**Kick-off: six-axis spraying arm**

Small ceramics studios and college pottery workshops glaze by hand, and no two pieces come out alike. We will build them a six-axis robot arm that carries an automatic spray gun and repeats a taught path. Expect 30 a year. This is a premium product: cost matters less than smooth motion and easy repair. Buyers have hand tools and a bench, no service contract.

What it must do:
- Carry 3 kg at the gun's axis, at full stretch, all day.
- Bring the gun's axis at least 550 mm from the shoulder axis.
- Turn every axis at 180°/s.
- Turn at least 300° at the base, and lean at least 95° each way at the shoulder.
- Return to a taught path within about 1 mm.
- After a power cut, stay where it is, and start again without a homing run that sweeps the arm through the ware.

What it must fit:
- The booth's frame has two slots for M6 nuts, 175 mm apart. The foot may cover 250 x 250 mm.
- The tool face follows ISO 9409-1-25-4-M4.
- The gun weighs about half a kilogram, mounts on a 12 mm post with an M5 set screw, and needs switched 24 V lines for two valves.
- The control cabinet stands outside the booth. It supplies 48 V for the drives and two 24 V lines for the rest. Its two-channel stop circuit cuts the 48 V and one of the 24 V lines.
- Buyers add sensors of their own. Leave places on the base for two panel connectors (20 mm hole, four M3 on a 20.5 mm square) and one 23 mm cable port.

Limits:
- 22 kg at most, so that two people can lift it onto the frame.
- Indoors, in a mist of water-based glaze that dries to abrasive powder. It must stay out of the drives and electrics.
- One person must be able to take out a motor without taking the arm apart.

Processes and suppliers are open.

## Design

The worst case is the arm held out level with 3 kg at the gun. I count that load on top of the gun's own half kilogram. With 243 mm from shoulder to elbow, 260 from elbow to wrist and 133 from wrist to the gun's axis, the gun reaches 636 mm. The payload alone asks 3 × 9.81 × 0.636 = 18.7 N m of the shoulder. With the links' own weight I estimate 56 N m at the shoulder and 26 at the elbow, both to be confirmed on the first arm.

**Six drives, each on its own axis**

The gears come first, because a path within 1 mm leaves little room for backlash. A planetary gear with 10 arc minutes of play would move the gun 0.0029 × 636 = 1.8 mm. Strain wave gears have practically none, and at 100:1 they are short enough to sit inside a joint.

I could move the elbow motor down to the shoulder and drive it by belt. That motor's active parts weigh 0.19 kg, so the shoulder would gain 0.19 × 9.81 × 0.243 = 0.5 N m out of 56, in exchange for a belt to tension and seal. Every drive therefore goes on its axis.

A size 20 gear is rated at 40 N m and fails at the shoulder. Size 25 gives 67, so J1 and J2 get it. Their motor of 1.25 N m would give 1.25 × 100 × 0.7 = 87.5 N m, so the gear sets the rating. The elbow gets size 20 with a 0.5 N m motor: 0.5 × 100 × 0.7 = 35 N m against 26. At 180°/s, or 30 rpm, the motors turn at 3000 rpm; J1's and J2's are wound for that at 48 V.

The wrist bend J5 could be smaller. But the loaded gun asks 3.5 × 9.81 × 0.133 = 4.6 N m there, before the head's weight and any acceleration, and a short size 14 gives 5.4. So J4 and J5 repeat the elbow's drive. They are heavier than they need to be, but three joints share nearly all their parts, and a studio needs fewer spares.

J6 is different. One of those drives is 105 mm deep and would push the gun far out from the wrist. A short size 14 with a flat 40 mm motor fits in and under the head's 18 mm leg: its can starts 48 mm from J5's axis, and the tool face lies at 88.5. Its 5.4 N m hold 3 kg up to 180 mm off its axis.

Each output runs in one crossed roller bearing. At the base I allow 200 N m of overturning, which is J2's peak of 157 plus the push of the accelerating arm. That loads the bearing with about 2 × 200 / 0.0643 = 6.2 kN, against a rating of 20.9.

**Passing the torque through a small bolt circle**

The cup's boss has room for eight M4 on 30 mm, or eight M3 on 24. An M4 tightened to 4.2 N m clamps with about 4.2 / (0.2 × 0.004) = 5250 N. At a friction of 0.15 the joint slips at 8 × 5250 × 0.15 × 0.015 = 95 N m, well below the peak of 157. Diamond-coated shims raise the friction to 0.5 and the limit to 315 N m. The same sum for the M3 joints gives 144 N m against 82. At J1 to J5 two pins clock each cup, while a pilot on the hub centres it.

The same screws pull a steel clamp disc against the bearing's inner ring. Bearing widths scatter, so each hub's seat is faced to suit its measured ring, with a nip of about 0.01 mm. Hub and bearing then stay together as a pair.

**Getting current past the elbow**

Three motors, two brakes and three encoders beyond the elbow need more than thirty cores. A loop of cable outside would catch the ware, and the joint's tube is only 10 mm in the bore. So the amplifiers of J4 to J6 lie in a ring pocket in the elbow bracket, while those of J1 to J3 stand in the cabinet. Only 12 circuits then cross J3, through a 54 mm slip ring: power, earth, brake and logic supply, CAN and five tool lines. From there, loose cores in a 4.2 mm braided sleeve run through the hollow joints with slack to twist.

Below the elbow the cables are 8 mm thick, and three of them can't share a 10 mm tube. They lie in a channel in the upper arm, gripped by a clamp, and hang beside the column. J1's cables leave through the base's wall and J2's through the shoulder's rear cap.

**Links cut from bar and plate**

At 30 a year, castings would need patterns and would still need every bearing seat machined. I turn the round links and mill the others, nearly all in 6061-T6. The column is a 140 mm tube with a 2.5 mm wall. The joint housings are barrels, undercut between their seats to walls of 2.5 or 3 mm at the thinnest. The elbow's peak torque bends the forearm housing with 82 000 / (π × 45.25² × 2.5) = 5.1 MPa, so screws and seats set the sizes.

The upper arm stands beside the shoulder, so that it can lean past level. A closed tube would be stiffer in twist, but it would hide the cables and the elbow's screws. I mill an open channel, 23 mm deep, and close it with a screwed cover. Its back edges are bevelled, so that J2 clears the column 3° beyond its ±110°. J5 has the same margin.

Hubs are hard-anodised 7075, because a seal runs on them. Clamp discs are 42CrMo4, and so are all rotor shafts but J6's, which is stainless. The two lids, the base's floor and the plates on its connector places are laser-cut 5052 sheet. Reducers, frameless motors, bearings, brakes, seals, slip ring and amplifiers are bought.

**Assembly and repair**

Each motor of J1 to J5 is built on the bench with its brake and encoder board. The arm grows from the head backwards: hub onto the next link, housing over it, cup screwed from inside, then gear ring and motor. The cores are drawn through before their contacts snap into the plugs. The base gets its floor first, and J1's cables are plugged in before J1 is lowered into the column. Base, column, J1 and shoulder are stacked, and the arm is hung on J2. Its cover and the gun follow.

For repair, the output's magnet disc and six M3 screws come off, and motor, brake and board slide out as one. At J2 and J3 a 3.5 mm hole in the housing leads to that disc's set screw. Only J2's motor can be reached with the arm standing, behind the shoulder's cap. J1's comes out downward through the base, once that is off its frame and its floor unscrewed, and from J3 on two links must first be parted and the cores drawn out of the tubes.

**Check against the brief**

The changes called for below aren't yet in the model that follows. All hold up its release, the stops first.

- Payload of 3 kg: to be tested, with the heating over a full day. By estimate it takes 56 of 67 N m at J2 and 26 of 35 at J3, before J6's brake and longer head are added.
- Reach: met, 636 mm against 550.
- Speed of 180°/s: to be tested under load.
- Travel: to be tested. The joints allow 350° at J1 and ±110° at J2, but the hanging cables wind round the column as J1 turns, so their slack must be tried at both ends. There are no hard stops; the controller alone keeps the limits. J1 to J3 need stops that catch the loaded arm at full speed, yet leave the travel asked for. How far their buffers must give, so that the blow spares the gears, is still to be worked out.
- Path within 1 mm: to be tested, with the open arm's twist in mind. Smooth motion must be tried on the same path.
- Power cut: the brakes hold 1.2 × 100 = 120 N m, against 56 at most, at J1 to J5, whose double encoders know their angles. J6 has no brake and relies on gear friction, so an off-centre tool may creep. It also turns the gun to find its home edge. Met for five axes, missed for J6. J6 needs a brake and an encoder that knows its angle at power-up, and a longer head to hold them.
- Frame and foot: met. Four M6 sit in two rows 175 mm apart, and the foot is 190 x 220 mm, where 250 x 250 is allowed.
- Tool face: missed by 0.001 mm. Its spigot is drawn at 31.46, but the standard's h8 ends at 31.461, so it must be turned to 31.48. At 4.02, like the holes that other pins slide into, its pin hole would be wider than the standard's H7, which ends at 4.012. So it is reamed to H7, and the adapter's screws draw the pin in. Gun post: met, at 11.96 mm with a flat for the M5 screw.
- Valve lines: missed so far. They run from a terminal plug at the elbow to two plugs at the wrist, but the feed to that terminal plug is still to be laid. It needs a fourth cable, a place for it in the clamp, and a connector of its own, as the big one has too few poles left.
- Supply and stop: the stop is met. The supply stays open until the buyer says whether the cabinet has room for the amplifiers of J1 to J3, and can feed 48 V lines fused at 32 and 10 A. Its stop circuit cuts the 48 V and the brakes' 24 V, so the brakes close.
- Connector places: met, with two 20 mm holes, four M3 on a 20.5 mm square round each, and a 23 mm port.
- Mass: I budgeted 17.3 kg. The links add up to an estimated 19.5, or 19.8 with the cable connector. That is over my budget but under 22, and is to be weighed. It leaves 2.2 kg for the changes called for here, whose weight is still to be estimated.
- Glaze mist: lip seals, O-rings, felt and gasketed lids protect the gears and the amplifiers. An open base would let the mist up to J1's brake and encoder, so a 2 mm floor closes it from below. Two plates and a plug close the connector places and the cable port until they are used. But the slip ring and its terminals stand open at the elbow, and the cable slots at J4 and J5 open into the gaps between the links. J6's socket, the valves' two plugs and J2's brake plug are unsealed too. Missed there. The slip ring and the cable slots at J4 and J5 need sealed covers, and the arm's channel must be closed round the cables at its lower end. That socket and those plugs must be replaced by sealed ones. The shoulder's cap has 30 vents, with only 3 mm of felt between the mist and J2's brake and encoder. If a trial in the mist shows that the felt lets it through, the cap must be closed and J2's heat worked out without vents.
- Motor out without dismantling: met at J2 only, once its locking pin is supplied, and with the arm propped up. Its brake comes out with the motor, so a pin first locks the upper arm to the shoulder. It goes through the arm into J2's bearing cap, which has a hole for it every 30°; the propped arm is moved to the nearest one with its brake freed. At 39 mm from the axis the pin takes up to 56 / 0.039 = 1440 N, and bends with 1440 × 3.5 / 6.28 = 800 MPa. That is too much for soft steel, so a hardened pin of 4 x 60 mm must come with the arm; it isn't among the model's parts yet. Missed at J1, where the arm must come off its frame, and at J3 to J6, where links must be parted. J1 needs a taller column with a door, to lower its motor and take it out sideways. J3 to J6 need links laid out anew, unless the buyer lets them be parted for repair, which I must ask.
- Cost: not costed.

design.py (build123d, millimetres) builds the pieces and their assembly, and ends with product, the parts list, where each made piece names the folder of its shop programs. Part 1 of 4:

FILE: design.py
"""Six-axis spraying arm of machined aluminium, with strain wave joints on every axis."""

import functools
import math
from collections import defaultdict
from types import SimpleNamespace

from build123d import *


# ---------------------------------------------------------------- axes
SHOULDER_Z = 268  # J2 above the mounting face
UPPER_ARM = 243  # J2 to J3
FOREARM = 260  # J3 to J5
POSE = dict(J1=-28.5, J2=-31, J3=82, J4=68, J5=-36, J6=-5)  # from the arm standing upright and facing +x
TRAVEL = dict(J1=(-175, 175), J2=(-110, 110), J3=(-150, 150), J4=(-85, 265), J5=(-110, 110), J6=(-175, 175))
SPEED, RATIO, PAYLOAD = 180, 100, 3

# ---------------------------------------------------------------- fits and screws
PLAY, WIDE_PLAY = 0.04, 0.12  # comes off a pilot; the wider one off the column's, whose seat is milled
BOND, RETAIN = 0.05, 0.02  # gap of a bonded seat, and of a ball bearing's
CASE_PLAY = 0.08  # a motor case is centred by its wave generator before its screws are tightened
NIP = 0.2  # a bearing cap stands this far off its housing, so that it presses even the narrowest outer ring
INNER_NIP = 0.01  # an inner ring's seat is faced to suit the measured ring: with its shim it is this much shorter, within 0.01
CAP_PILOT = 2  # the outer ring stands this far out of its housing, and centres the cap
SHIM = 0.15  # diamond-coated friction shims lie between all faces that pass on a flexspline's torque
LEAD = 0.5  # lead-in chamfer
EDGE_BREAK = 0.3  # on the milled edges that a hand meets
SEAM = 1  # gap between two links
PITCH = {2: 0.4, 2.5: 0.45, 3: 0.5, 4: 0.7, 5: 0.8, 6: 1}
CLEAR = {2: 2.4, 2.5: 2.9, 3: 3.4, 4: 4.5, 5: 5.5, 6: 6.6}
HEAD = {2: (3.8, 2), 2.5: (4.5, 2.5), 3: (5.5, 3), 4: (7, 4), 5: (8.5, 5), 6: (10, 6)}  # ISO 4762: across, high
CBORE = {3: 6, 4: 8}
CSINK = {3: 6.8, 4: 9}  # for ISO 10642
DOWEL, DOWEL_L, GEAR_PIN_L, HUB_DOWEL, TOOL_PIN = 3, 10, 16, 4, 4  # ISO 8734
PIN_FIT = 0.02  # a pin's hole is this much smaller where it is pressed in, and larger where it slides
DOWEL_SEAT, DOWEL_SLIP, DOWEL_CLEAR = DOWEL - PIN_FIT, DOWEL + PIN_FIT, DOWEL + 0.3
TOOL_PIN_HOLE = TOOL_PIN + 0.006  # the middle of H7, as the tool face's standard asks
GEAR_PIN_HOLE, HUB_DOWEL_HOLE = DOWEL + 0.1, HUB_DOWEL + 0.05  # these pins only clock, and leave the centring to the pilot between them

# ---------------------------------------------------------------- drive parts that J1 to J5 share
JOURNAL, SHAFT_SEAT, SHAFT_BORE, SHAFT_SHOULDER, SHAFT_FLAT = 17, 16, 13, 19.5, 7.5
BALL_OD, BALL_B = 26, 5  # bearing 6803
SHAFT_SEAL, SEAL_GAP = (JOURNAL, 23, 3), 0.4  # a stepped drift presses the seal in so far that its back clears the bearing's turning ring
WAVE_OD, WAVE_ID, WAVE_T, WAVE_H = 25.6, 21.4, 0.3, 1.4  # 3.2 high when free
CLIP_T, CLIP_GROOVE, CLIP_SLOT, CLIP_EDGE = 1, 15.2, 1.1, 1.4  # DIN 471 for a shaft of 16; it holds the wave generator on its shoulder
COLLAR_BORE, COLLAR_OD, COLLAR_H = 24, 28, 6.5  # on the wave generator, round that circlip
FELT_BORE, FELT_W = 11.2, 3  # in that collar, squeezed on the cable tube: it keeps the grease out of the hollow shaft
ORING_CORD, ORING_ROOM = 1, 0.8
DISC_T, DISC_LAND = 3, 0.3  # clamp disc with its shim
RING_PILOT = 1.3  # the hub's spigot and pins reach this far into the boss ring
END_PLATE_T, END_PLATE_PILOT, REAR_BOSS_D, REAR_BOSS_H = 5.5, 1.5, 32, 3  # the rear bearing's boss stands inside the windings
BRAKE_D, BRAKE_L, BRAKE_PCD, BRAKE_BORE, BRAKE_HEX = 60, 13, 52, 24, 20
BRAKE_FLANGE, BRAKE_DISC, BRAKE_ARMATURE, BRAKE_GAP = 1.5, 2.5, 2, 0.15
TUBE_D, TUBE_BORE = 12, 10
MAGNET_D, MAGNET_T, MAGNET_SET = 30, 5, 3  # nonius discs, whose fine poles don't reach the other disc's sensor; height of the set screw
SENSOR_R, SENSOR_H, SENSOR_GAP = 11.24, 0.9, 0.4  # a sensor lies midway between a disc's two tracks
ACCESS_D, ACCESS_ANGLE = 3.5, dict(J2=127.5, J3=112.5)  # where a housing hides the output disc's set screw, a hole leads to it
BOARD_D, BOARD_BORE, BOARD_T, BOARD_PCD, SPACER_L = 54, 14, 1.6, 46, 7
BOARD_PLUG = (15, -15)
PLUG_SCREWS, PLUG_FOOT, PLUG_H = 19, 3, 12  # the joint's socket, on the end plate
EARTH_ANGLE, TAG_T, TAG_EYE = 150, 0.3, 10.5  # the earth tag beside it
LEAD_SLOT_W, LEAD_SLOT_R = 7, 23.5
LINK_BOLTS, CASE_BOLTS, SPLINE_BOLTS = 8, 6, 12
HALF_STEP, SPLINE_START, TRIPOD = 180 / LINK_BOLTS, 180 / SPLINE_BOLTS, 30  # first screw of a link, of a circular spline, and of a brake or board


def drive_sizes(**given):
    """One size of drive. z = 0 is the output bearing's front face, and the motor lies below it."""
    s = SimpleNamespace(**given)
    s.overhang = (s.motor_l - s.stack) / 2
    s.boss_t = round(0.084 * s.teeth_d, 1)
    s.z_boss = -s.bearing_b - DISC_T
    s.z_pin = s.z_boss - s.boss_t - RING_PILOT
    s.z_seat = s.z_boss - s.cup_l
    s.relief = (s.z_seat + s.spline_screw - s.spline_w + 4 * PITCH[s.spline_m] + 2.5, -s.bearing_b - 3)  # undercut that lightens a housing
    s.z_case = s.z_seat - s.spline_w
    s.z_seal = s.z_case - ORING_ROOM
    s.z_ball = s.z_seal - SHAFT_SEAL[2]
    s.z_wall = s.z_ball - BALL_B
    s.z_stack = s.z_wall - 1 - s.overhang
    s.z_plate = s.z_stack - s.stack - s.overhang - 1
    s.z_rear = s.z_plate + REAR_BOSS_H
    s.z_brake = s.z_plate - END_PLATE_T
    s.z_hub = s.z_brake - LEAD
    s.z_back = s.z_brake - BRAKE_L
    s.z_board = s.z_back - SPACER_L
    s.z_end = s.z_board + SENSOR_H + SENSOR_GAP
    s.z_magnet = s.z_board - BOARD_T - SENSOR_H - SENSOR_GAP
    s.z_tube = s.z_magnet - MAGNET_T
    s.z_access = s.z_magnet - MAGNET_SET
    s.earth_r = s.case_pcd / 2 - 2
    return s


LARGE = drive_sizes(  # J1 and J2, strain wave size 25
    name="Large", bearing_d=50, bearing_od=80, bearing_b=13, rollers_d=64.3, roller=4.9, cup_room=67,
    spline_d=85, spline_w=10, spline_pcd=75, spline_m=4, spline_screw=16, teeth_d=63.5, cup_l=21.8,
    boss_d=40, boss_bore=20, boss_pcd=30, boss_m=4, boss_screw=50, ring_t=5, oring=64,
    motor_d=70, stack=18, motor_l=28, gap_d=51, rotor_bore=40, rim=2, case_d=96, case_pcd=90, case_screw=55, plug_r=41,
    hub_d=60, hub_h=12, hub_top=24, tube_top=0, seal_od=70, cap_d=106, cap_h=7, cap_pcd=98, cap_bolts=12, cap_m=4, cap_screw=12)
MEDIUM = drive_sizes(  # J3 to J5, strain wave size 20
    name="Medium", bearing_d=40, bearing_od=65, bearing_b=10, rollers_d=52, roller=3.8, cup_room=54,
    spline_d=70, spline_w=7.5, spline_pcd=62, spline_m=3, spline_screw=12, teeth_d=50.8, cup_l=21.3,
    boss_d=32, boss_bore=16, boss_pcd=24, boss_m=3, boss_screw=35, ring_t=1.5, oring=52,
    motor_d=60, stack=10, motor_l=19, gap_d=43, rotor_bore=33, rim=1.8, case_d=81, case_pcd=75, case_screw=45, plug_r=35,
    hub_d=48, hub_h=7.5, hub_top=7.5, tube_top=3.5, seal_od=56, cap_d=82, cap_h=5, cap_pcd=73, cap_bolts=8, cap_m=3, cap_screw=10)
HUB_SEAL_W, AIR_GAP = 4, 0.6
CASE_WALL, CASE_RIB, CASE_FRONT, POCKET_R = 2.5, 7, 6.5, 5.5  # a motor case is a thin sleeve with six ribs
LARGE_PILOT, LARGE_PCD = 42, 52  # what J1's and J2's hubs offer to the next link
LOCK_PCD, LOCK_HOLE, LOCK_DEPTH, LOCK_ANGLE = 78, 4.2, 5, 45  # a pin of 4 locks the upper arm to J2's bearing cap while the motor is out
NOSE, NOSE_ROOM, ROOM_Z = 8, 84, 6  # a wrist housing's nose stands in a pocket of the next link
LINK_SEAT, HUB_MOUTH = MEDIUM.hub_h + SHIM, 1.5  # floor of the hub's seat in that link; chamfer that the cables bend over
CABLE_BORE, CABLE_SLOT, CABLE_WAY, WAY_START, CABLE_WAY_Z = 14, 4.6, 12, 26, 19  # slots under the pocket
REAR_PCD, BOARD_ROOM = 87, 78  # screws and room behind a wrist housing

# ---------------------------------------------------------------- base and column
BASE_W, BASE_H, BASE_BACK, BASE_WALL, BASE_DECK, BASE_CORNER = 160, 66, -125, 3.5, 11, 11
REAR_DECK, EXIT_Z = 4, 30  # thin deck under the connector seats; J1's cables leave by the far wall
LIP_W, LIP_T, LIP_PCD, LIP_REAR_X = 190, 10, 175, -111
ANCHOR_L, WASHER_T = 20, 1.6
SEAT_X, SEAT_Y, SEAT_D, SEAT_SCREWS = -84, 57, 20, 20.5  # two connector seats
PORT_AT, PORT_D = (-93, 25), 23
FLOOR_T, SEAT_PLATE = 2, 28  # the floor lies under the whole foot; plates close the connector seats until they are used
COLUMN_D, COLUMN_WALL, COLUMN_TOP, COLUMN_FOOT, COLUMN_PCD, COLUMN_BOLTS = 140, 2.5, 188, 6, 150, 8
COLUMN_PILOT, COLUMN_NECK, COLUMN_NECK_H, COLUMN_NECK_PCD = 130, 116, 11, 124
RING_TOP, RING_BORE, RING_FLOOR, J1_Z = 205, 133, 193.5, 179.5
J1_CAP_ROOM, J1_PILOT_END, J1_SKIRT_D, J1_RELIEF = 108, -6, 102, 96
TABLE_D, TABLE_TOP, TABLE_T, TABLE_BOSS, TABLE_RECESS = 131, 208, 9, 68, 3
TABLE_SEAT, TABLE_GRIP = J1_Z + LARGE.hub_h, 9  # on the hub; under the heads of its screws

# ---------------------------------------------------------------- shoulder
SHOULDER_D, SHOULDER_FRONT, SHOULDER_BACK = 106, -52, 79
WEB_T, FOOT_W, FOOT_T, FOOT_BOLTS, FOOT_WASHER = 23, 80, 7, (100, 60), 1
NECK_R, SHOULDER_RELIEF, SHOULDER_LIP = 6.5, 100, 18
CAP_L, CAP_WALL, CAP_PCD, CAP_BOLTS_REAR, CAP_EDGE, CAP_NOTCH = 30, 2.5, 101, 6, 2, 3.5
VENTS, VENT_D, VENT_Z = 30, 5.5, 22
FILTER_T, FILTER_W = 3, 11  # felt behind the vents keeps the paint mist out
MOTOR_GLAND, ENCODER_GLAND, GLAND_PLAY = 16, 12, 0.2  # cable glands M16 and M12 x 1.5
BASE_GLANDS = {MOTOR_GLAND: (-LARGE.plug_r, BASE_W / 2, EXIT_Z), ENCODER_GLAND: (BOARD_PLUG[1], BASE_W / 2, EXIT_Z)}
CAP_GLANDS = {MOTOR_GLAND: (0, 30), ENCODER_GLAND: (-22, 10)}

# ---------------------------------------------------------------- upper arm
ARM_BACK, ARM_STEP, ARM_FACE, COVER_FACE = -60, -73, -88, -104
ARM_W, FLANGE_W = 95, 99
BACK_EDGE, BACK_EDGE_Z = 6, (30, 65)  # bevels that let J2 overrun its limits by 3 degrees
ARM_POCKET = (77, 10.5, 23)  # in the back of the shoulder end: circle, width, depth
CHANNEL_W, CHANNEL_FLOOR, CHANNEL_START, CHANNEL_BOSS = 80, -65, 22, 86
COVER_T, COVER_WAY, OPENING_D, SHOULDER_CUT, HORN_Z = 2.5, 64, 81, 84, 27
BEVEL_H, BEVEL_ANGLE, BEVEL_END = 15, 30, 218
PANEL_W, PANEL_FROM, PANEL_TO, PANEL_DEPTH = 48, 53, 192, 0.5
LUG_Z, LUG_L, LUG_T, LUG_Y, SIDE_SCREW_Y = (43, 211), 12, 7, -78, -84
ELBOW_D, ELBOW_FRONT, ELBOW_PCD, ELBOW_BORE, NOTCH_W = 102, 48, 92, 83, 7.6
ELBOW_RING, ELBOW_RING_W = 107, 6
SLIP_D, SLIP_END, SLIP_PCD, SLIP_STUB, SLIP_EAR = 54, -122, 62, 22, 3
SLIP_TUBE_END, SLIP_DOG = -76, (3, 4)  # J3's tube drives the slip ring by two notches: width, depth
CLAMP_Z, CLAMP_SIZE, CLAMP_SCREWS, CABLE_PITCH = 124, (48, 24, 11), 39, 10  # grips the three cables in the channel
CLAMP_GAP, CLAMP_SLOT, CLAMP_RIBS = 6.2, 4, 3  # height of its round grooves; cross slots part them into ribs
TERMINAL_ANGLE, TERMINAL_AT = 103, (38, -9)

# ---------------------------------------------------------------- forearm and wrist
ELBOW_CHEEK, ELBOW_BOSS_D, ELBOW_BOSS_Y, ELBOW_FOOT, FOREARM_Z = 66, 118, 74, 68, 92
ELBOW_RIB, ELBOW_HOLLOW = 34, (50, 105, 15)  # rib over the cable way; ring pocket under the lid: inside, outside, depth
ELBOW_WAY_W, ELBOW_WAY_DEPTH, ELBOW_WAY_Z, ELBOW_POCKET = 18, 7, (71.5, 86), 20.5
ELBOW_LID_PCD, ELBOW_LID_TOP = 111, (13, 80)
AMP_SIZE, AMP_PLATE, AMP_PLUG = (34, 23, 10), 3, (22, 6, 14.5)  # the wrist's three servo amplifiers lie in that ring pocket
AMP_R, AMP_ANGLES, AMP_SCREWS = 37, (-90, 0, 90), [(-14.25, 7.5), (14.25, 7.5)]
ARC_PCD, ARC_W, ARC_DEPTH, ARC_ANGLES = 112, 3, 3, (22, 46)  # the curved slot beside the elbow's ring
RECESS_DEPTH, RECESS_W, RECESS_Y, RECESS_Z = 5, 7, (44, 60), (42, 81)  # the L-shaped recess in the elbow bracket's edges
HOUSING_L = 85
FOREARM_D, FOREARM_WAIST, FOREARM_RINGS = 100, 93, (13.5, 12.5)  # rings: front, rear
WRIST_D, WRIST_WAIST, WRIST_RINGS = 95, 88, (16.5, 17)
WRIST_FOOT, PAD_D, PAD_H, BLEND, MILL_R = 197, 52, 10, 4, 10.5  # the foot lets J5 overrun its limits by 3 degrees
WRIST_CHEEK, WRIST_CHEEK_OUT, WRIST_HEEL = 45, 64.5, 14
WINDOW_Y, WINDOW_Z = (48.5, 60.5), (191, 228)
WINDOW_DEPTH = 22  # the windows are blind
WAY_END, DUCT_D, DUCT_Z = 42, 10, 200  # the cable way in the foot leads through a duct to a pocket under the lid
LID_T, WRIST_LID_D, WRIST_LID_PCD, WRIST_LID_TAB = 2, 94, 86, 18  # the lids lie in liquid gasket
HEAD_W, HEAD_CHEEK, HEAD_END, HEAD_CHAMFER = 76, -61, -72, 7
LEG_UNDER, LEG_TOP, HEAD_HEEL = 63.5, 81.5, 20

# ---------------------------------------------------------------- J6, along the head's z
SMALL = SimpleNamespace(
    bearing_d=40, bearing_od=51, bearing_b=5, rollers_d=45.5, roller=2, spline_d=50, spline_w=4.5, spline_pcd=44, teeth_d=35.5, cup_l=6.5,
    boss_d=23, boss_bore=11, boss_pcd=17, boss_t=2, motor_d=40, stack=6, motor_l=13.2, gap_d=25.5, rotor_bore=17, rim=1.5, overhang=3.6)
J6_CAP_D, J6_CAP_SUNK, J6_CAP_TOP, J6_PCD, J6_FLANGE_D, J6_CUP_ROOM = 69, 2.5, 83, 60, 67, 47
J6_BEARING_Z = LEG_TOP - J6_CAP_SUNK
J6_BOSS_Z = J6_BEARING_Z
J6_SEAT_Z = J6_BOSS_Z - SMALL.cup_l
J6_PLATE_Z, J6_PLATE_T = J6_SEAT_Z - SMALL.spline_w, 2.5
J6_CAN_Z = J6_PLATE_Z - J6_PLATE_T
J6_STACK_Z = J6_CAN_Z - 0.7 - SMALL.overhang
J6_CAN_D, J6_CAN_FLANGE, J6_FLOOR_Z, J6_FLOOR_T, J6_HEAD_ROOM = 44, 4, 49, 1.2, (51, 2)  # the wires are joined under the windings; room for the spline's screw heads
J6_SHAFT, J6_BALL_OD, J6_BALL_B, J6_NECK_D, J6_NECK_Z = 4, 9, 4, 13, 57.7  # bearings 684
J6_SHAFT_TIP, J6_SHAFT_END, J6_MAGNET, J6_BOARD_D, J6_BOARD_T = 3.5, 52.2, (6, 2), 25, 1  # the board lifts out through the stator
J6_SEAL = (44, 50, 3)
J6_DISC_BORE, J6_DISC_LIP, J6_DISC_T = 37, 43, 1  # a cup whose lip draws the bearing's inner ring against the flange
J6_CABLE_Z, CAN_HOLES = 51, (-45, -30)  # for the motor's lead and the encoder's
SOCKET_X, SOCKET_Z, SOCKET_H, SOCKET_SCREWS = (20, 37), (45.5, 51.5, 58.5), 14, [(26, 48.5), (34, 48.5)]  # J6's socket, on the head's cheek
HEAD_EARTH = (-26, 48.5)
HOME_D, HOME_PITCH, HOME_L, HOME_GAP = 4, 0.5, 25, 0.4  # J6's home switch looks up at the flange's brim
HOME_AT = Rot(0, 0, -HALF_STEP) * Pos(J6_PCD / 2, 0, 0)
BRIM_D, BRIM_CUT, BRIM_Z, BRIM_T = 66, 51, J6_CAP_TOP + HOME_GAP, 1  # it throws paint off the seal; half of it is cut back, so that the switch knows the side
TOOL_PILOT, TOOL_PCD, TOOL_RECESS, TOOL_RECESS_H, TOOL_FACE = 31.5, 25, 16, 3, 88.5  # ISO 9409-1-25-4-M4
TOOL_BACK = J6_BOSS_Z + J6_DISC_T + 2 * SHIM
TOOL_PIN_AT = Pos(TOOL_PCD / 2, 0, 0)

# ---------------------------------------------------------------- adapter and gun
ADAPTER_D, ADAPTER_Z, ADAPTER_TOP = 76, 82.5, 91.5
SKIRT_BORE, ADAPTER_UNDER = 72, 85  # the adapter's skirt covers J6's cap and brim
LIGHT_HOLES, LIGHT_D, LIGHT_PCD, RIM_HOLES, RIM_D, RIM_PCD = 8, 14.5, 49, 6, 3.4, 68
POST_D, POST_TOP, POST_FLAT, POST_FLAT_L, COLLAR_D = 12, 112, 5.2, 14, 14
GUN_Z, GUN_W, GUN_FOOT = 133, 24, -38  # the gun's axis, its body's width, and its underside from the axis
THICK_CABLE, THIN_CABLE, WRIST_CABLE, PIGTAIL = 8, 4.5, 4.2, 2.4

UP = (Align.CENTER, Align.CENTER, Align.MIN)
DOWN = (Align.CENTER, Align.CENTER, Align.MAX)


# ================================================================ features
def outline(*corners):
    """Half section as (radius, z), from corners (diameter, z) or (diameter, z, chamfer)."""
    points, out = [Vector(c[0] / 2, c[1]) for c in corners], []
    for k, corner in enumerate(corners):
        here = points[k]
        ends = [here + (points[j % len(points)] - here).normalized() * corner[2] for j in (k - 1, k + 1)] if len(corner) > 2 else [here]
        out += [(round(p.X, 4), round(p.Y, 4)) for p in ends]
    return out


def section(points, plane=Plane.XZ):
    with BuildSketch(plane) as sketch:
        with BuildLine():
            Polyline(*points, close=True)
        make_face()
    return sketch.sketch


def ring(bore, across, low, high):
    return section(outline((bore, low), (across, low), (across, high), (bore, high)))


def at_y(y):
    """A plane across Y, drawn as (x, z); it faces -y."""
    return Plane.XZ.offset(-y)


def facing_y(y):
    """A plane across Y that faces +y, drawn as (x, -z)."""
    return Plane((0, y, 0), x_dir=(1, 0, 0), z_dir=(0, 1, 0))


def under(z):
    return Plane((0, 0, z), x_dir=(1, 0, 0), z_dir=(0, 0, -1))


def circle_of(pcd, count, start=0):
    return [(pcd / 2 * math.cos(a), pcd / 2 * math.sin(a)) for a in (math.radians(start + 360 * k / count) for k in range(count))]


def bore(d, depth):
    """A hole into the face at the current locations."""
    Cylinder(d / 2, depth, align=DOWN, mode=Mode.SUBTRACT)


def tapped(m, screw_in):
    """A blind thread for a screw that enters so far, with room for the tap's lead."""
    bore(m, screw_in + 2 * PITCH[m])
    bore(m - PITCH[m], screw_in + 4 * PITCH[m])


def countersunk(m, depth):
    bore(CLEAR[m], depth)
    Cone(CLEAR[m] / 2, CSINK[m] / 2, (CSINK[m] - CLEAR[m]) / 2, align=DOWN, mode=Mode.SUBTRACT)


def radial(angle, r, z):
    """A place on a cylinder, facing outward."""
    return Rot(0, 0, angle) * Pos(r, 0, z) * Rot(0, 90, 0)


def d_bore(plane, d=SHAFT_SEAT, flat=SHAFT_FLAT):
    """The bore of a hub that a rotor shaft drives by its flat."""
    with BuildSketch(plane) as sketch:
        Circle(d / 2)
        with Locations((flat + 0.02, 0)):
            Rectangle(2, d, align=(Align.MIN, Align.CENTER), mode=Mode.SUBTRACT)
    return sketch.sketch


def cheek_outline(plane, d, z_axis, width, z_shoulder, z_end):
    """A bracket's cheek: round about its axis, running out tangentially to the foot's width."""
    way = math.copysign(1, z_shoulder - z_axis)
    far = Vector(width / 2, abs(z_shoulder - z_axis))
    turn = math.atan2(far.Y, far.X) - math.acos(d / 2 / far.length)
    x, z = d / 2 * math.cos(turn), z_axis + way * d / 2 * math.sin(turn)
    with BuildSketch(plane) as sketch:
        with BuildLine():
            Polyline((x, z), (width / 2, z_shoulder), (width / 2, z_end), (-width / 2, z_end), (-width / 2, z_shoulder), (-x, z))
            ThreePointArc((-x, z), (0, z_axis - way * d / 2), (x, z))
        make_face()
    return sketch.sketch


def d_shape(plane, d, reach, turn=0):
    """Half round about the origin, and square at the end that lies reach away along +x before turning."""
    with BuildSketch(plane) as sketch:
        with Locations(Rot(0, 0, turn)):
            Circle(d / 2)
            Rectangle(reach, d, align=(Align.MIN, Align.CENTER))
    return sketch.sketch


def slot(plane, start, end, width):
    a, b = Vector(*start), Vector(*end)
    with BuildSketch(plane) as sketch:
        SlotCenterPoint((a + b) / 2, b, width)
    return sketch.sketch


def output_seat(frame, rim, thick):
    """What a bracket offers to a medium drive's hub; frame is the drive's, rim and thick are along its z."""
    with Locations(frame):
        with Locations((0, 0, ROOM_Z)):
            bore(NOSE_ROOM, ROOM_Z - rim)
        with Locations((0, 0, LINK_SEAT)):
            bore(MEDIUM.hub_d, LINK_SEAT)
        with Locations((0, 0, ROOM_Z)):
            Cone(MEDIUM.hub_d / 2 + LEAD, MEDIUM.hub_d / 2, LEAD, align=UP, mode=Mode.SUBTRACT)
        with Locations((0, 0, thick)):
            bore(CABLE_BORE, thick)
            Cone(CABLE_BORE / 2, CABLE_BORE / 2 + LEAD, LEAD, align=DOWN, mode=Mode.SUBTRACT)
            with PolarLocations(MEDIUM.boss_pcd / 2, LINK_BOLTS, HALF_STEP):
                bore(MEDIUM.boss_m, thick)
        with Locations(under(LINK_SEAT)):
            with PolarLocations(MEDIUM.boss_pcd / 2, 2):
                bore(DOWEL_SLIP, DOWEL_L / 2 + 1)


# ================================================================ drive pieces, two sizes of each
def gear_bore(s, rear, relief, hollow=None, mouth=None, lip=13):
    """The inside of a joint housing, from the rear face to the front one. relief and hollow are undercuts before and behind the gear."""
    lip, pilot = rear + lip, s.z_case - CASE_FRONT
    back = [(mouth or s.case_d, rear, LEAD), (mouth or s.case_d, lip), (hollow, lip), (hollow, pilot), (s.case_d, pilot)] if hollow else [(s.case_d, rear, LEAD)]
    return [*back, (s.case_d, s.z_case), (s.spline_d, s.z_case, 0.3), (s.spline_d, s.z_seat), (s.cup_room, s.z_seat), (s.cup_room, s.relief[0]), (relief, s.relief[0]),
            (relief, s.relief[1]), (s.cup_room, s.relief[1]), (s.cup_room, -s.bearing_b), (s.bearing_od, -s.bearing_b), (s.bearing_od, -CAP_PILOT, LEAD)]


def gear_threads(s, frame=Location()):
    with Locations(frame):
        with Locations((0, 0, -CAP_PILOT)):
            with PolarLocations(s.cap_pcd / 2, s.cap_bolts):
                tapped(s.cap_m, s.cap_screw - cap_grip(s) - CAP_PILOT)
        with Locations(under(s.z_seat)):
            with PolarLocations(s.spline_pcd / 2, SPLINE_BOLTS, SPLINE_START):
                tapped(s.spline_m, s.spline_screw - s.spline_w)
        with Locations(under(s.z_case)):
            with PolarLocations(s.case_pcd / 2, CASE_BOLTS):
                tapped(3, s.case_screw - (s.z_case - s.z_brake))


def cap_grip(s):
    return s.cap_h - HEAD[s.cap_m][1] - 0.1


def hub_seat_end(s):
    return SHIM + INNER_NIP - s.bearing_b


def hub_profile(s):
    """No cable passes J1 or J2, so their hubs are closed."""
    mouth, seat = TUBE_BORE + 1, hub_seat_end(s)
    if s is LARGE:
        top = [(LARGE_PILOT - 1, s.hub_h), (LARGE_PILOT - 1, s.hub_top, LEAD), (0, s.hub_top), (0, s.tube_top)]
    else:
        top = [(mouth, s.hub_top, HUB_MOUTH), (mouth, s.tube_top)]
    return outline((TUBE_D + BOND, s.z_pin, 0.3), (s.boss_bore - PLAY, s.z_pin, 0.3), (s.boss_bore - PLAY, seat), (s.bearing_d, seat, LEAD), (s.bearing_d, 0),
                   (s.hub_d - PLAY, 0, 0.8), (s.hub_d - PLAY, s.hub_h, LEAD), *top, (TUBE_D + BOND, s.tube_top))


def hub(s):
    with BuildPart() as part:
        revolve(section(hub_profile(s)), Axis.Z)
        with Locations((0, 0, s.hub_top)):
            with PolarLocations(s.boss_pcd / 2, LINK_BOLTS, HALF_STEP):
                bore(CLEAR[s.boss_m], s.hub_top + s.bearing_b)
        with Locations(under(-s.bearing_b)):  # two pins clock the flexspline
            with PolarLocations(s.boss_pcd / 2, 2):
                bore(DOWEL_SEAT, s.bearing_b + s.z_pin + GEAR_PIN_L)
        with Locations((0, 0, s.hub_h)):  # and two dowels the next link
            if s is LARGE:
                with PolarLocations(LARGE_PCD / 2, LINK_BOLTS):
                    tapped(4, 7)
                with PolarLocations(LARGE_PCD / 2, 2, HALF_STEP):
                    bore(HUB_DOWEL - PIN_FIT, DOWEL_L / 2)
            else:
                with PolarLocations(s.boss_pcd / 2, 2):
                    bore(DOWEL_SEAT, DOWEL_L / 2)
    return part.part


def bearing_cap_profile(s):
    """Liquid gasket closes the gap under it, and the circular spline's seat."""
    lip, rim = s.cap_h - HUB_SEAL_W, NIP - CAP_PILOT
    return outline((s.cup_room, 0), (s.bearing_od + RETAIN, 0), (s.bearing_od + RETAIN, rim, 0.3), (s.cap_d, rim, 0.3), (s.cap_d, s.cap_h, LEAD), (s.seal_od, s.cap_h, 0.3), (s.seal_od, lip), (s.cup_room, lip))


def bearing_cap(s):
    with BuildPart() as part:
        revolve(section(bearing_cap_profile(s)), Axis.Z)
        with Locations((0, 0, s.cap_h)):
            with PolarLocations(s.cap_pcd / 2, s.cap_bolts):
                bore(CLEAR[s.cap_m], s.cap_h + CAP_PILOT)
                bore(CBORE[s.cap_m], s.cap_h - cap_grip(s))
                if s is LARGE:  # these counterbores open to the rim
                    Box(s.cap_d - s.cap_pcd, CBORE[s.cap_m], s.cap_h - cap_grip(s), align=(Align.MIN, Align.CENTER, Align.MAX), mode=Mode.SUBTRACT)
            if s is LARGE:  # for J2's locking pin
                with PolarLocations(LOCK_PCD / 2, s.cap_bolts, 180 / s.cap_bolts):
                    bore(LOCK_HOLE, LOCK_DEPTH)
    return part.part


def clamp_disc_profile(s):
    across, top, low = s.hub_d - 2, -s.bearing_b, s.z_boss + SHIM
    return outline((s.boss_bore, low), (s.boss_d, low), (s.boss_d, low + DISC_LAND), (across, low + DISC_LAND, 0.3), (across, top, 0.3), (s.boss_bore, top, 0.3))


def boss_ring_profile(s):
    top, edge, inside = s.z_boss - s.boss_t, [0.3] if s is LARGE else [], s.boss_bore + 0.2
    return outline((inside, top - s.ring_t), (s.boss_d, top - s.ring_t, *edge), (s.boss_d, top, *edge), (inside, top, *edge))


def drilled_ring(s, profile, hole, pin_hole=None):
    with BuildPart() as part:
        revolve(section(profile), Axis.Z)
        with Locations((0, 0, profile[0][1])):
            with PolarLocations(s.boss_pcd / 2, LINK_BOLTS, HALF_STEP):
                Hole(hole / 2)
            if pin_hole:
                with PolarLocations(s.boss_pcd / 2, 2):
                    Hole(pin_hole / 2)
    return part.part


def oring_seat(s):
    return s.oring + 2.2 * ORING_CORD


def motor_case_profile(s):
    end, coil_room = s.z_plate - END_PLATE_PILOT, s.motor_d - 2 * s.rim + 1.6
    return outline((s.motor_d + BOND, end, 0.3), (s.case_d - CASE_PLAY, end, 0.3), (s.case_d - CASE_PLAY, s.z_case, 0.3), (oring_seat(s), s.z_case), (oring_seat(s), s.z_seal),
                   (SHAFT_SEAL[1], s.z_seal), (SHAFT_SEAL[1], s.z_ball), (BALL_OD + RETAIN, s.z_ball), (BALL_OD + RETAIN, s.z_wall, 0.3), (coil_room, s.z_wall), (coil_room, s.z_stack), (s.motor_d + BOND, s.z_stack))


def motor_case(s):
    with BuildPart() as part:
        revolve(section(motor_case_profile(s)), Axis.Z)
        with BuildSketch(Plane.XY.offset(s.z_case - CASE_FRONT)) as flutes:
            Circle(s.case_d / 2 + 12)
            Circle(s.motor_d / 2 + CASE_WALL, mode=Mode.SUBTRACT)
            with PolarLocations(s.case_d / 2, CASE_BOLTS):
                Rectangle(30, CASE_RIB, mode=Mode.SUBTRACT)
            fillet([v for v in flutes.vertices() if math.hypot(v.X, v.Y) < s.case_d / 2 and abs(v.Y) > 1], POCKET_R)
        extrude(amount=s.z_brake - s.z_case, mode=Mode.SUBTRACT)
        with Locations((0, 0, s.z_case)):
            with PolarLocations(s.case_pcd / 2, CASE_BOLTS):
                bore(CLEAR[3], s.z_case - s.z_brake)
            with PolarLocations(s.spline_pcd / 2, SPLINE_BOLTS, SPLINE_START):  # room for the circular spline's screw heads
                bore(CBORE[s.spline_m], HEAD[s.spline_m][1] + 0.5)
    return part.part


def end_plate_profile(s):
    rim, floor = s.z_plate - END_PLATE_PILOT, s.z_rear - BALL_B - WAVE_H
    return outline((WAVE_ID - 1, s.z_brake), (s.case_d - 0.2, s.z_brake, 0.2), (s.case_d - 0.2, rim, 0.2), (s.motor_d, rim), (s.motor_d, s.z_plate, 0.3), (REAR_BOSS_D, s.z_plate),
                   (REAR_BOSS_D, s.z_rear, 0.3), (BALL_OD + RETAIN, s.z_rear, 0.3), (BALL_OD + RETAIN, floor), (WAVE_ID - 1, floor))


def end_plate(s):
    with BuildPart() as part:
        revolve(section(end_plate_profile(s)), Axis.Z)
        with Locations((0, 0, s.z_plate)):
            with PolarLocations(s.case_pcd / 2, CASE_BOLTS):
                bore(CLEAR[3], END_PLATE_T)
            with PolarLocations(BRAKE_PCD / 2, 3, TRIPOD):
                bore(3, END_PLATE_T)
            with PolarLocations(s.earth_r, 1, EARTH_ANGLE):
                bore(3, END_PLATE_T)
            with Locations((-PLUG_SCREWS / 2, s.plug_r), (PLUG_SCREWS / 2, s.plug_r)):
                bore(2.5, END_PLATE_T)
        extrude(slot(Plane.XY.offset(s.z_brake), (0, LEAD_SLOT_R + 2), (0, s.plug_r - 1), LEAD_SLOT_W), END_PLATE_T, mode=Mode.SUBTRACT)  # for the motor's leads
    return part.part


def shaft_seats(s):
    """The ground seats, from the rear: diameter, from and to. The wave generator is pressed on."""
    front, step = s.z_seat + CLIP_SLOT + CLIP_EDGE, s.z_case + 0.3
    return [(SHAFT_SEAT - 0.02, s.z_end, s.z_hub), (JOURNAL + 0.01, s.z_hub, s.z_rear), (s.rotor_bore - BOND, s.z_stack - s.stack - 2, s.z_stack + 2),
            (JOURNAL + 0.01, s.z_wall, step), (SHAFT_SEAT + 0.02, step, front)]


def rotor_shaft_profile(s, stock=0):
    """stock: left on the diameter of the ground seats."""
    (seat, _, _), (journal, _, _), (rotor, foot, top), _, (tight, step, front) = [(d + stock, low, high) for d, low, high in shaft_seats(s)]
    groove = s.z_seat + (CLIP_T - CLIP_SLOT) / 2
    return outline((SHAFT_BORE, s.z_end), (seat, s.z_end, 0.3), (seat, s.z_hub), (journal, s.z_hub, 0.2), (journal, s.z_rear), (SHAFT_SHOULDER, s.z_rear),
                   (SHAFT_SHOULDER, foot), (rotor, foot, LEAD), (rotor, top), (s.rotor_bore + 3, top), (s.rotor_bore + 3, top + 1.5), (SHAFT_SHOULDER, top + 1.5), (SHAFT_SHOULDER, s.z_wall),
                   (journal, s.z_wall), (journal, step, 0.2), (tight, step), (tight, groove), (CLIP_GROOVE, groove), (CLIP_GROOVE, groove + CLIP_SLOT), (tight, groove + CLIP_SLOT),
                   (tight, front, 0.3), (SHAFT_BORE, front))


def shaft_flats(s):
    """From and to: one drives the brake's hub, one the wave generator."""
    seats = shaft_seats(s)
    return seats[0][1:], seats[-1][1:]


def rotor_shaft(s):
    with BuildPart() as part:
        revolve(section(rotor_shaft_profile(s)), Axis.Z)
        for low, high in shaft_flats(s):
            with Locations((SHAFT_FLAT, 0, low)):
                Box(2, SHAFT_SEAT, high - low, align=(Align.MIN, Align.CENTER, Align.MIN), mode=Mode.SUBTRACT)
    return part.part


def tube_profile(end, top):
    """It lines a hollow joint for the cables, and carries the output's angle back to the encoder."""
    return outline((TUBE_BORE, end, 0.3), (TUBE_D, end, 0.2), (TUBE_D, top, 0.2), (TUBE_BORE, top, 0.3))


def revolved(profile):
    with BuildPart() as part:
        revolve(section(profile), Axis.Z)
    return part.part


def make_large_hub():
    return hub(LARGE)


def make_medium_hub():
    return hub(MEDIUM)


def make_large_bearing_cap():
    return bearing_cap(LARGE)


def make_medium_bearing_cap():
    return bearing_cap(MEDIUM)


def make_large_clamp_disc():
    return drilled_ring(LARGE, clamp_disc_profile(LARGE), CLEAR[LARGE.boss_m], GEAR_PIN_HOLE)


def make_medium_clamp_disc():
    return drilled_ring(MEDIUM, clamp_disc_profile(MEDIUM), CLEAR[MEDIUM.boss_m], GEAR_PIN_HOLE)


def make_large_boss_ring():
    return drilled_ring(LARGE, boss_ring_profile(LARGE), LARGE.boss_m, DOWEL_CLEAR)  # tapped: the nut inside the cup


def make_medium_boss_ring():
    return drilled_ring(MEDIUM, boss_ring_profile(MEDIUM), CLEAR[MEDIUM.boss_m], DOWEL_CLEAR)  # the washer inside the cup


def make_large_motor_case():
    return motor_case(LARGE)


def make_medium_motor_case():
    return motor_case(MEDIUM)


def make_large_end_plate():
    return end_plate(LARGE)


def make_medium_end_plate():
    return end_plate(MEDIUM)


def make_large_rotor_shaft():
    return rotor_shaft(LARGE)


def make_medium_rotor_shaft():
    return rotor_shaft(MEDIUM)


def make_large_cable_tube():
    return revolved(tube_profile(LARGE.z_tube, LARGE.tube_top))


def make_medium_cable_tube():
    return revolved(tube_profile(MEDIUM.z_tube, MEDIUM.tube_top))


def make_elbow_cable_tube():
    with BuildPart() as part:
        revolve(section(tube_profile(SLIP_TUBE_END - ELBOW_FRONT, MEDIUM.tube_top)), Axis.Z)
        with Locations((0, 0, SLIP_TUBE_END - ELBOW_FRONT)):
            Box(TUBE_D + 2, *SLIP_DOG, align=UP, mode=Mode.SUBTRACT)
    return part.part


def make_encoder_board():
    with BuildPart() as part:
        Cylinder(BOARD_D / 2, BOARD_T, align=UP)
        Hole(BOARD_BORE / 2)
        with PolarLocations(BOARD_PCD / 2, 3, TRIPOD):
            Hole(1.35)
    return part.part


# ================================================================ base, column and turntable
LIP_HOLES = [*circle_of(LIP_PCD, 8, -90)[:5], (LIP_REAR_X, -LIP_PCD / 2), (LIP_REAR_X, LIP_PCD / 2)]
FLOOR_SCREWS = [*circle_of(LIP_PCD, 8, -22.5)[:2], (LIP_REAR_X / 2, -LIP_PCD / 2), (LIP_REAR_X / 2, LIP_PCD / 2)]


def make_base():
    with BuildPart() as part:
        extrude(d_shape(Plane.XY.offset(FLOOR_T), LIP_W, -BASE_BACK, 180), LIP_T - FLOOR_T)
        extrude(d_shape(Plane.XY.offset(FLOOR_T), BASE_W, -BASE_BACK, 180), BASE_H - FLOOR_T)
        chamfer(part.edges().filter_by(Axis.Z).group_by(Axis.X)[0], EDGE_BREAK)
        with BuildSketch():  # hollow from below
            add(d_shape(Plane.XY, BASE_W - 2 * BASE_WALL, -BASE_BACK - BASE_WALL, 180))
            fillet(vertices().group_by(Axis.X)[0], BASE_CORNER)
        extrude(amount=BASE_H - BASE_DECK, mode=Mode.SUBTRACT)
        with BuildSketch():
            with Locations((BASE_BACK + BASE_WALL, 0)):
                Rectangle(BASE_W / 2 + 10, BASE_W - 2 * BASE_WALL, align=(Align.MIN, Align.CENTER))
            Circle(BASE_W / 2 + 1, mode=Mode.SUBTRACT)
            offset(amount=-BASE_CORNER, kind=Kind.INTERSECTION)
            offset(amount=BASE_CORNER)
        extrude(amount=BASE_H - REAR_DECK, mode=Mode.SUBTRACT)
        for thread, at in BASE_GLANDS.items():
            with Locations(Pos(*at) * Rot(-90, 0, 0)):
                bore(thread + GLAND_PLAY, BASE_WALL)
        with Locations((0, 0, BASE_H)):
            bore(COLUMN_PILOT, BASE_DECK)
            Cone(COLUMN_PILOT / 2, COLUMN_PILOT / 2 + LEAD, LEAD, align=DOWN, mode=Mode.SUBTRACT)
            with PolarLocations(COLUMN_PCD / 2, COLUMN_BOLTS):
                tapped(4, 6)
            with Locations(PORT_AT):
                bore(PORT_D, BASE_DECK)
            with Locations((SEAT_X, -SEAT_Y), (SEAT_X, SEAT_Y)):
                bore(SEAT_D, BASE_DECK)
                with GridLocations(SEAT_SCREWS, SEAT_SCREWS, 2, 2):
                    bore(3, BASE_DECK)
        with Locations((0, 0, LIP_T)):
            with Locations(*LIP_HOLES):
                bore(CLEAR[6], LIP_T)
            with Locations(*FLOOR_SCREWS):
                bore(3, LIP_T)
    return part.part


def make_base_floor():
    """It lies in liquid gasket, and the frame's screws pass through it."""
    with BuildPart() as part:
        extrude(d_shape(Plane.XY, LIP_W, -BASE_BACK, 180), FLOOR_T)
        with Locations((0, 0, FLOOR_T)):
            with Locations(*LIP_HOLES):
                bore(CLEAR[6], FLOOR_T)
        with Locations(under(0)):
            with Locations(*FLOOR_SCREWS):
                countersunk(3, FLOOR_T)
    return part.part


def make_connector_plate():
    with BuildPart() as part:
        with BuildSketch():
            RectangleRounded(SEAT_PLATE, SEAT_PLATE, 4)
            with GridLocations(SEAT_SCREWS, SEAT_SCREWS, 2, 2):
                Circle(CLEAR[3] / 2, mode=Mode.SUBTRACT)
        extrude(amount=LID_T)
    return part.part


def column_profile():
    inside, foot, neck = COLUMN_D - 2 * COLUMN_WALL, BASE_H + COLUMN_FOOT, COLUMN_TOP - COLUMN_NECK_H
    return outline((COLUMN_PILOT - 5, BASE_H - 3), (COLUMN_PILOT - WIDE_PLAY, BASE_H - 3, LEAD), (COLUMN_PILOT - WIDE_PLAY, BASE_H), (BASE_W, BASE_H, LEAD), (BASE_W, foot, LEAD), (COLUMN_D, foot),
                   (COLUMN_D, COLUMN_TOP, LEAD), (COLUMN_NECK, COLUMN_TOP, LEAD), (COLUMN_NECK, neck), (inside, neck), (inside, foot), (COLUMN_PILOT - 5, foot))


def make_column():
    with BuildPart() as part:
        revolve(section(column_profile()), Axis.Z)
        with Locations((0, 0, BASE_H + COLUMN_FOOT)):
            with PolarLocations(COLUMN_PCD / 2, COLUMN_BOLTS):
                bore(CLEAR[4], COLUMN_FOOT)
        with Locations((0, 0, COLUMN_TOP)):
            with PolarLocations(COLUMN_NECK_PCD / 2, COLUMN_BOLTS):
                bore(4, COLUMN_NECK_H)
    return part.part


def base_gear_case_profile():
    top, floor, seam, end = RING_TOP - J1_Z, RING_FLOOR - J1_Z, COLUMN_TOP - J1_Z, LARGE.z_case - CASE_FRONT
    return outline(*gear_bore(LARGE, end, J1_RELIEF), (J1_CAP_ROOM, -CAP_PILOT), (J1_CAP_ROOM, floor), (RING_BORE, floor), (RING_BORE, top, LEAD), (COLUMN_D, top, 1), (COLUMN_D, seam, LEAD),
                   (COLUMN_NECK - PLAY, seam), (COLUMN_NECK - PLAY, J1_PILOT_END, LEAD), (SHOULDER_D, J1_PILOT_END), (SHOULDER_D, -14), (J1_SKIRT_D, -16), (J1_SKIRT_D, end, LEAD))


def make_base_gear_case():
    with BuildPart() as part:
        revolve(section(base_gear_case_profile()), Axis.Z)
        gear_threads(LARGE)
        with Locations((0, 0, RING_FLOOR - J1_Z)):
            with PolarLocations(COLUMN_NECK_PCD / 2, COLUMN_BOLTS):
                bore(CLEAR[4], RING_FLOOR - COLUMN_TOP)
    return part.part


def turntable_profile():
    low, rim = TABLE_SEAT - TABLE_RECESS, TABLE_TOP - TABLE_T
    return outline((LARGE_PILOT, TABLE_SEAT), (LARGE.hub_d, TABLE_SEAT), (LARGE.hub_d, low, LEAD), (TABLE_BOSS, low, LEAD), (TABLE_BOSS, rim), (TABLE_D, rim, LEAD), (TABLE_D, TABLE_TOP, 1), (LARGE_PILOT, TABLE_TOP, LEAD))


def make_turntable():
    with BuildPart() as part:
        revolve(section(turntable_profile()), Axis.Z)
        with Locations((0, 0, TABLE_TOP)):
            with PolarLocations(LARGE_PCD / 2, LINK_BOLTS):
                bore(CLEAR[4], TABLE_TOP - TABLE_SEAT)
                bore(CBORE[4], TABLE_TOP - TABLE_SEAT - TABLE_GRIP)
            with PolarLocations(LARGE_PCD / 2, 2, HALF_STEP):
                bore(HUB_DOWEL_HOLE, TABLE_TOP - TABLE_SEAT)
            with GridLocations(*FOOT_BOLTS, 2, 2):
                bore(5, TABLE_T)
            with GridLocations(FOOT_BOLTS[0], 1, 2, 1):
                bore(DOWEL_SEAT, DOWEL_L / 2)
    return part.part


# ================================================================ shoulder, about J2
J2_DRIVE = Pos(0, SHOULDER_FRONT, 0) * Rot(90, 0, 180)
FOOT_Z = TABLE_TOP - SHOULDER_Z


def shoulder_barrel_profile():
    end = SHOULDER_FRONT - SHOULDER_BACK
    return outline(*gear_bore(LARGE, end, SHOULDER_RELIEF, SHOULDER_RELIEF, lip=SHOULDER_LIP), (SHOULDER_D, -CAP_PILOT, LEAD), (SHOULDER_D, end, LEAD))


def make_shoulder_housing():
    with BuildPart() as part:
        neck_z = FOOT_Z + FOOT_T + NECK_R
        neck_x = math.sqrt((SHOULDER_D / 2 + NECK_R) ** 2 - neck_z**2)
        touch = SHOULDER_D / 2 / (SHOULDER_D / 2 + NECK_R)
        with BuildSketch(Plane.XZ):  # foot, and the neck that blends it into the barrel
            with Locations((0, FOOT_Z)):
                Rectangle(TABLE_D, FOOT_T, align=(Align.CENTER, Align.MIN))
                Rectangle(2 * neck_x * touch, neck_z * touch - FOOT_Z, align=(Align.CENTER, Align.MIN))
                Rectangle(2 * neck_x, FOOT_T + NECK_R, align=(Align.CENTER, Align.MIN))
            with Locations((-neck_x, neck_z), (neck_x, neck_z)):
                Circle(NECK_R, mode=Mode.SUBTRACT)
        extrude(amount=FOOT_W / 2, both=True)
        Cylinder(TABLE_D / 2 - 1, -FOOT_Z, align=DOWN, mode=Mode.INTERSECT)
        Box(SHOULDER_D, WEB_T, -FOOT_Z, align=DOWN)
        with Locations(J2_DRIVE):
            bore(SHOULDER_D - 2, SHOULDER_BACK - SHOULDER_FRONT)
            add(revolved(shoulder_barrel_profile()))
            with Locations(under(SHOULDER_FRONT - SHOULDER_BACK)):
                with PolarLocations(CAP_PCD / 2, CAP_BOLTS_REAR):
                    tapped(3, 35 - CAP_L + CAP_NOTCH)
            with Locations(radial(ACCESS_ANGLE["J2"], SHOULDER_D / 2, LARGE.z_access)):
                bore(ACCESS_D, (SHOULDER_D - LARGE.case_d) / 2 + 1)
        gear_threads(LARGE, J2_DRIVE)
        with Locations((0, 0, FOOT_Z + FOOT_T)):
            with GridLocations(*FOOT_BOLTS, 2, 2):
                bore(CLEAR[5], FOOT_T)
        with Locations(under(FOOT_Z)):
            with GridLocations(FOOT_BOLTS[0], 1, 2, 1):
                bore(DOWEL_SLIP, DOWEL_L / 2 + 1)
    return part.part


CAP_BORE = LARGE.case_d - 3


def shoulder_cap_profile():
    return outline((0, CAP_L - CAP_WALL), (CAP_BORE, CAP_L - CAP_WALL), (CAP_BORE, -2), (LARGE.case_d - PLAY, -2, LEAD), (LARGE.case_d - PLAY, 0), (SHOULDER_D, 0, LEAD), (SHOULDER_D, CAP_L, CAP_EDGE), (0, CAP_L))


def make_shoulder_cap():
    with BuildPart() as part:
        revolve(section(shoulder_cap_profile()), Axis.Z)
        with Locations((0, 0, VENT_Z)):
            with PolarLocations(SHOULDER_D / 2, VENTS, 180 / VENTS):
                with Locations(Rot(0, 90, 0)):
                    bore(VENT_D, 8)
        with Locations((0, 0, CAP_L)):
            with PolarLocations(CAP_PCD / 2, CAP_BOLTS_REAR):
                bore(CLEAR[3], CAP_L)
                bore(CBORE[3], CAP_NOTCH)
            for thread, at in CAP_GLANDS.items():
                with Locations(at):
                    bore(thread + GLAND_PLAY, CAP_WALL)
    return part.part


# ================================================================ upper arm, from J2 along z
NOTCH_ANGLES = (0, 45, 90, 135, 180)  # the elbow screws that show; three more lie in the channel
J3_DRIVE = Pos(0, ELBOW_FRONT, 0) * Rot(-90, 0, 0)
ARM_SEAT = SHOULDER_FRONT - LARGE.hub_h

def elbow_notches(y):
    with BuildSketch(at_y(y)) as sketch:
        for angle in NOTCH_ANGLES:
            with Locations(Pos(0, UPPER_ARM) * Rot(0, 0, angle) * Pos(ELBOW_PCD / 2 + 3, 0)):
                SlotCenterToCenter(6, NOTCH_W)
    return sketch.sketch


def make_upper_arm():
    with BuildPart() as part:
        extrude(slot(at_y(ARM_BACK), (0, 0), (0, UPPER_ARM), FLANGE_W), ARM_BACK - ARM_STEP)
        with BuildSketch(Plane.XY.offset(BACK_EDGE_Z[0])):  # the back edges are bevelled where they swing past the column's rim
            for side in (-1, 1):
                with Locations((side * FLANGE_W / 2, ARM_BACK)):
                    RegularPolygon(BACK_EDGE, 4)
        extrude(amount=BACK_EDGE_Z[1] - BACK_EDGE_Z[0], mode=Mode.SUBTRACT)
        with Locations(*[facing_y(ARM_BACK) * Pos(side * FLANGE_W / 2, -z) for side in (-1, 1) for z in BACK_EDGE_Z]):
            Cone(0, BACK_EDGE, BACK_EDGE, align=DOWN, mode=Mode.SUBTRACT)
        extrude(slot(at_y(ARM_STEP), (0, 0), (0, UPPER_ARM), ARM_W), ARM_STEP - ARM_FACE)
        with BuildSketch(at_y(CHANNEL_FLOOR)):  # the cable channel
            with Locations((0, UPPER_ARM)):
                add(d_shape(Plane.XY, CHANNEL_W, UPPER_ARM - CHANNEL_START, -90))
            Circle(CHANNEL_BOSS / 2, mode=Mode.SUBTRACT)
            offset(amount=-BLEND - LEAD, kind=Kind.INTERSECTION)
            offset(amount=BLEND + LEAD)
        extrude(amount=CHANNEL_FLOOR - ARM_FACE, mode=Mode.SUBTRACT)
        with BuildSketch(at_y(ARM_BACK)):
            SlotArc(Edge.make_circle(ARM_POCKET[0] / 2, start_angle=160, end_angle=380), ARM_POCKET[1])
        extrude(amount=ARM_POCKET[2], mode=Mode.SUBTRACT)
        extrude(elbow_notches(ARM_STEP), ARM_STEP - ARM_FACE, mode=Mode.SUBTRACT)
        with Locations(facing_y(ARM_BACK)):
            bore(LARGE.hub_d, ARM_BACK - ARM_SEAT)
            Cone(LARGE.hub_d / 2, LARGE.hub_d / 2 + LEAD, LEAD, align=DOWN, mode=Mode.SUBTRACT)
        with Locations(J2_DRIVE * under(LARGE.hub_h).location):
            with PolarLocations(LARGE_PCD / 2, 2, -HALF_STEP):
                bore(HUB_DOWEL_HOLE, DOWEL_L / 2 + 1)
        with Locations(at_y(ARM_FACE)):
            bore(LARGE_PILOT, ARM_BACK - ARM_FACE)
            with PolarLocations(LOCK_PCD / 2, 1, LOCK_ANGLE):
                bore(LOCK_HOLE, ARM_BACK - ARM_FACE)
            with PolarLocations(LARGE_PCD / 2, LINK_BOLTS):
                bore(CLEAR[4], ARM_BACK - ARM_FACE)
        with Locations(at_y(ARM_STEP)):
            with Locations((0, UPPER_ARM)):
                bore(SLIP_STUB + 4, ARM_BACK - ARM_STEP)
                with PolarLocations(ELBOW_PCD / 2, LINK_BOLTS):
                    bore(CLEAR[4], ARM_BACK - ARM_STEP)
                with PolarLocations(SLIP_PCD / 2, 3, 90):
                    bore(3, ARM_BACK - ARM_STEP)
                with Locations((0, -MEDIUM.plug_r)):
                    bore(CABLE_WAY, ARM_BACK - ARM_STEP)
        with Locations(at_y(CHANNEL_FLOOR)):
            with Locations((-CLAMP_SCREWS / 2, CLAMP_Z), (CLAMP_SCREWS / 2, CLAMP_Z)):
                bore(3, ARM_BACK - CHANNEL_FLOOR)
        with Locations(facing_y(ARM_BACK)):
            with Locations(*[(x, z - UPPER_ARM) for x, z in circle_of(ELBOW_PCD, 2, HALF_STEP)]):
                bore(DOWEL_SLIP, DOWEL_L / 2 + 1)
        for side in (-1, 1):
            with Locations(*[Pos(side * ARM_W / 2, SIDE_SCREW_Y, z) * Rot(0, side * 90, 0) for z in LUG_Z]):
                countersunk(3, (ARM_W - CHANNEL_W) / 2)
    return part.part


CLAMP_RIB_PITCH = (CLAMP_SIZE[1] + CLAMP_SLOT) / CLAMP_RIBS


def make_cable_clamp():
    """Each cable is squeezed by nearly a quarter, and swells into the cross slots."""
    with BuildPart() as part:
        Box(*CLAMP_SIZE, align=UP)
        with BuildSketch(Plane.XZ):
            with GridLocations(CABLE_PITCH, 1, 3, 1):
                SlotOverall(2 * CLAMP_GAP, THICK_CABLE, rotation=90)
        extrude(amount=CLAMP_SIZE[1], both=True, mode=Mode.SUBTRACT)
        with BuildSketch():
            with GridLocations(1, CLAMP_RIB_PITCH, 1, CLAMP_RIBS - 1):
                SlotOverall(3 * CABLE_PITCH, CLAMP_SLOT)
        extrude(amount=THICK_CABLE, mode=Mode.SUBTRACT)
        with GridLocations(CLAMP_SCREWS, 1, 2, 1):
            Hole(CLEAR[3] / 2)
    return part.part


def make_arm_cover():
    thick, bevel = ARM_FACE - COVER_FACE, BEVEL_H * math.tan(math.radians(BEVEL_ANGLE))
    with BuildPart() as part:
        with BuildSketch(at_y(ARM_FACE)):
            with Locations((0, UPPER_ARM)):
                add(d_shape(Plane.XY, ARM_W, UPPER_ARM, -90))
        extrude(amount=thick)
        for side in (-1, 1):  # bevels along both edges, running out before the elbow
            edge = side * ARM_W / 2
            extrude(section([(edge, COVER_FACE + BEVEL_H), (edge - side * bevel, COVER_FACE), (edge, COVER_FACE)], Plane.XY), BEVEL_END, dir=(0, 0, 1), mode=Mode.SUBTRACT)
            with Locations(at_y(COVER_FACE) * Pos(edge, BEVEL_END)):
                Cone(0, bevel, BEVEL_H, align=DOWN, mode=Mode.SUBTRACT)
        extrude(section([(ARM_FACE - 1, 0), (COVER_FACE, HORN_Z), (COVER_FACE, 0)], Plane.YZ), ARM_W, both=True, mode=Mode.SUBTRACT)  # the horns run down to the arm
        with BuildSketch(at_y(ARM_FACE)):  # hollow underneath
            Rectangle(COVER_WAY, UPPER_ARM, align=(Align.CENTER, Align.MIN))
        extrude(amount=thick - COVER_T, mode=Mode.SUBTRACT)
        with Locations(at_y(COVER_FACE)):
            bore(SHOULDER_CUT, thick)
            with Locations((0, UPPER_ARM)):
                bore(OPENING_D, thick)
        with BuildSketch(at_y(COVER_FACE)):  # sunk panel
            with Locations((0, (PANEL_FROM + PANEL_TO) / 2)):
                RectangleRounded(PANEL_W, PANEL_TO - PANEL_FROM, 8)
        extrude(amount=-PANEL_DEPTH, mode=Mode.SUBTRACT)
        extrude(elbow_notches(ARM_FACE), thick, mode=Mode.SUBTRACT)
        with BuildSketch(at_y(ARM_FACE)):  # lugs that reach into the channel
            with Locations(*[(side * (CHANNEL_W - LUG_T - 0.2) / 2, z) for side in (-1, 1) for z in LUG_Z]):
                RectangleRounded(LUG_T, LUG_L, 1)
        extrude(amount=ARM_FACE - LUG_Y)
        for side in (-1, 1):
            with Locations(*[Pos(side * CHANNEL_W / 2, SIDE_SCREW_Y, z) * Rot(0, side * 90, 0) for z in LUG_Z]):
                bore(3, LUG_T + 1)
    return part.part


# ================================================================ elbow, forearm and wrist housings
def elbow_housing_profile():
    end, room = ARM_BACK - ELBOW_FRONT, ELBOW_D - 5
    return outline(*gear_bore(MEDIUM, end, room, room, ELBOW_BORE), (NOSE_ROOM, -CAP_PILOT), (NOSE_ROOM, 0, 0.3), (ELBOW_RING, 0, LEAD), (ELBOW_RING, -ELBOW_RING_W),
                   (ELBOW_D, -ELBOW_RING_W - (ELBOW_RING - ELBOW_D) / 2), (ELBOW_D, end, LEAD))
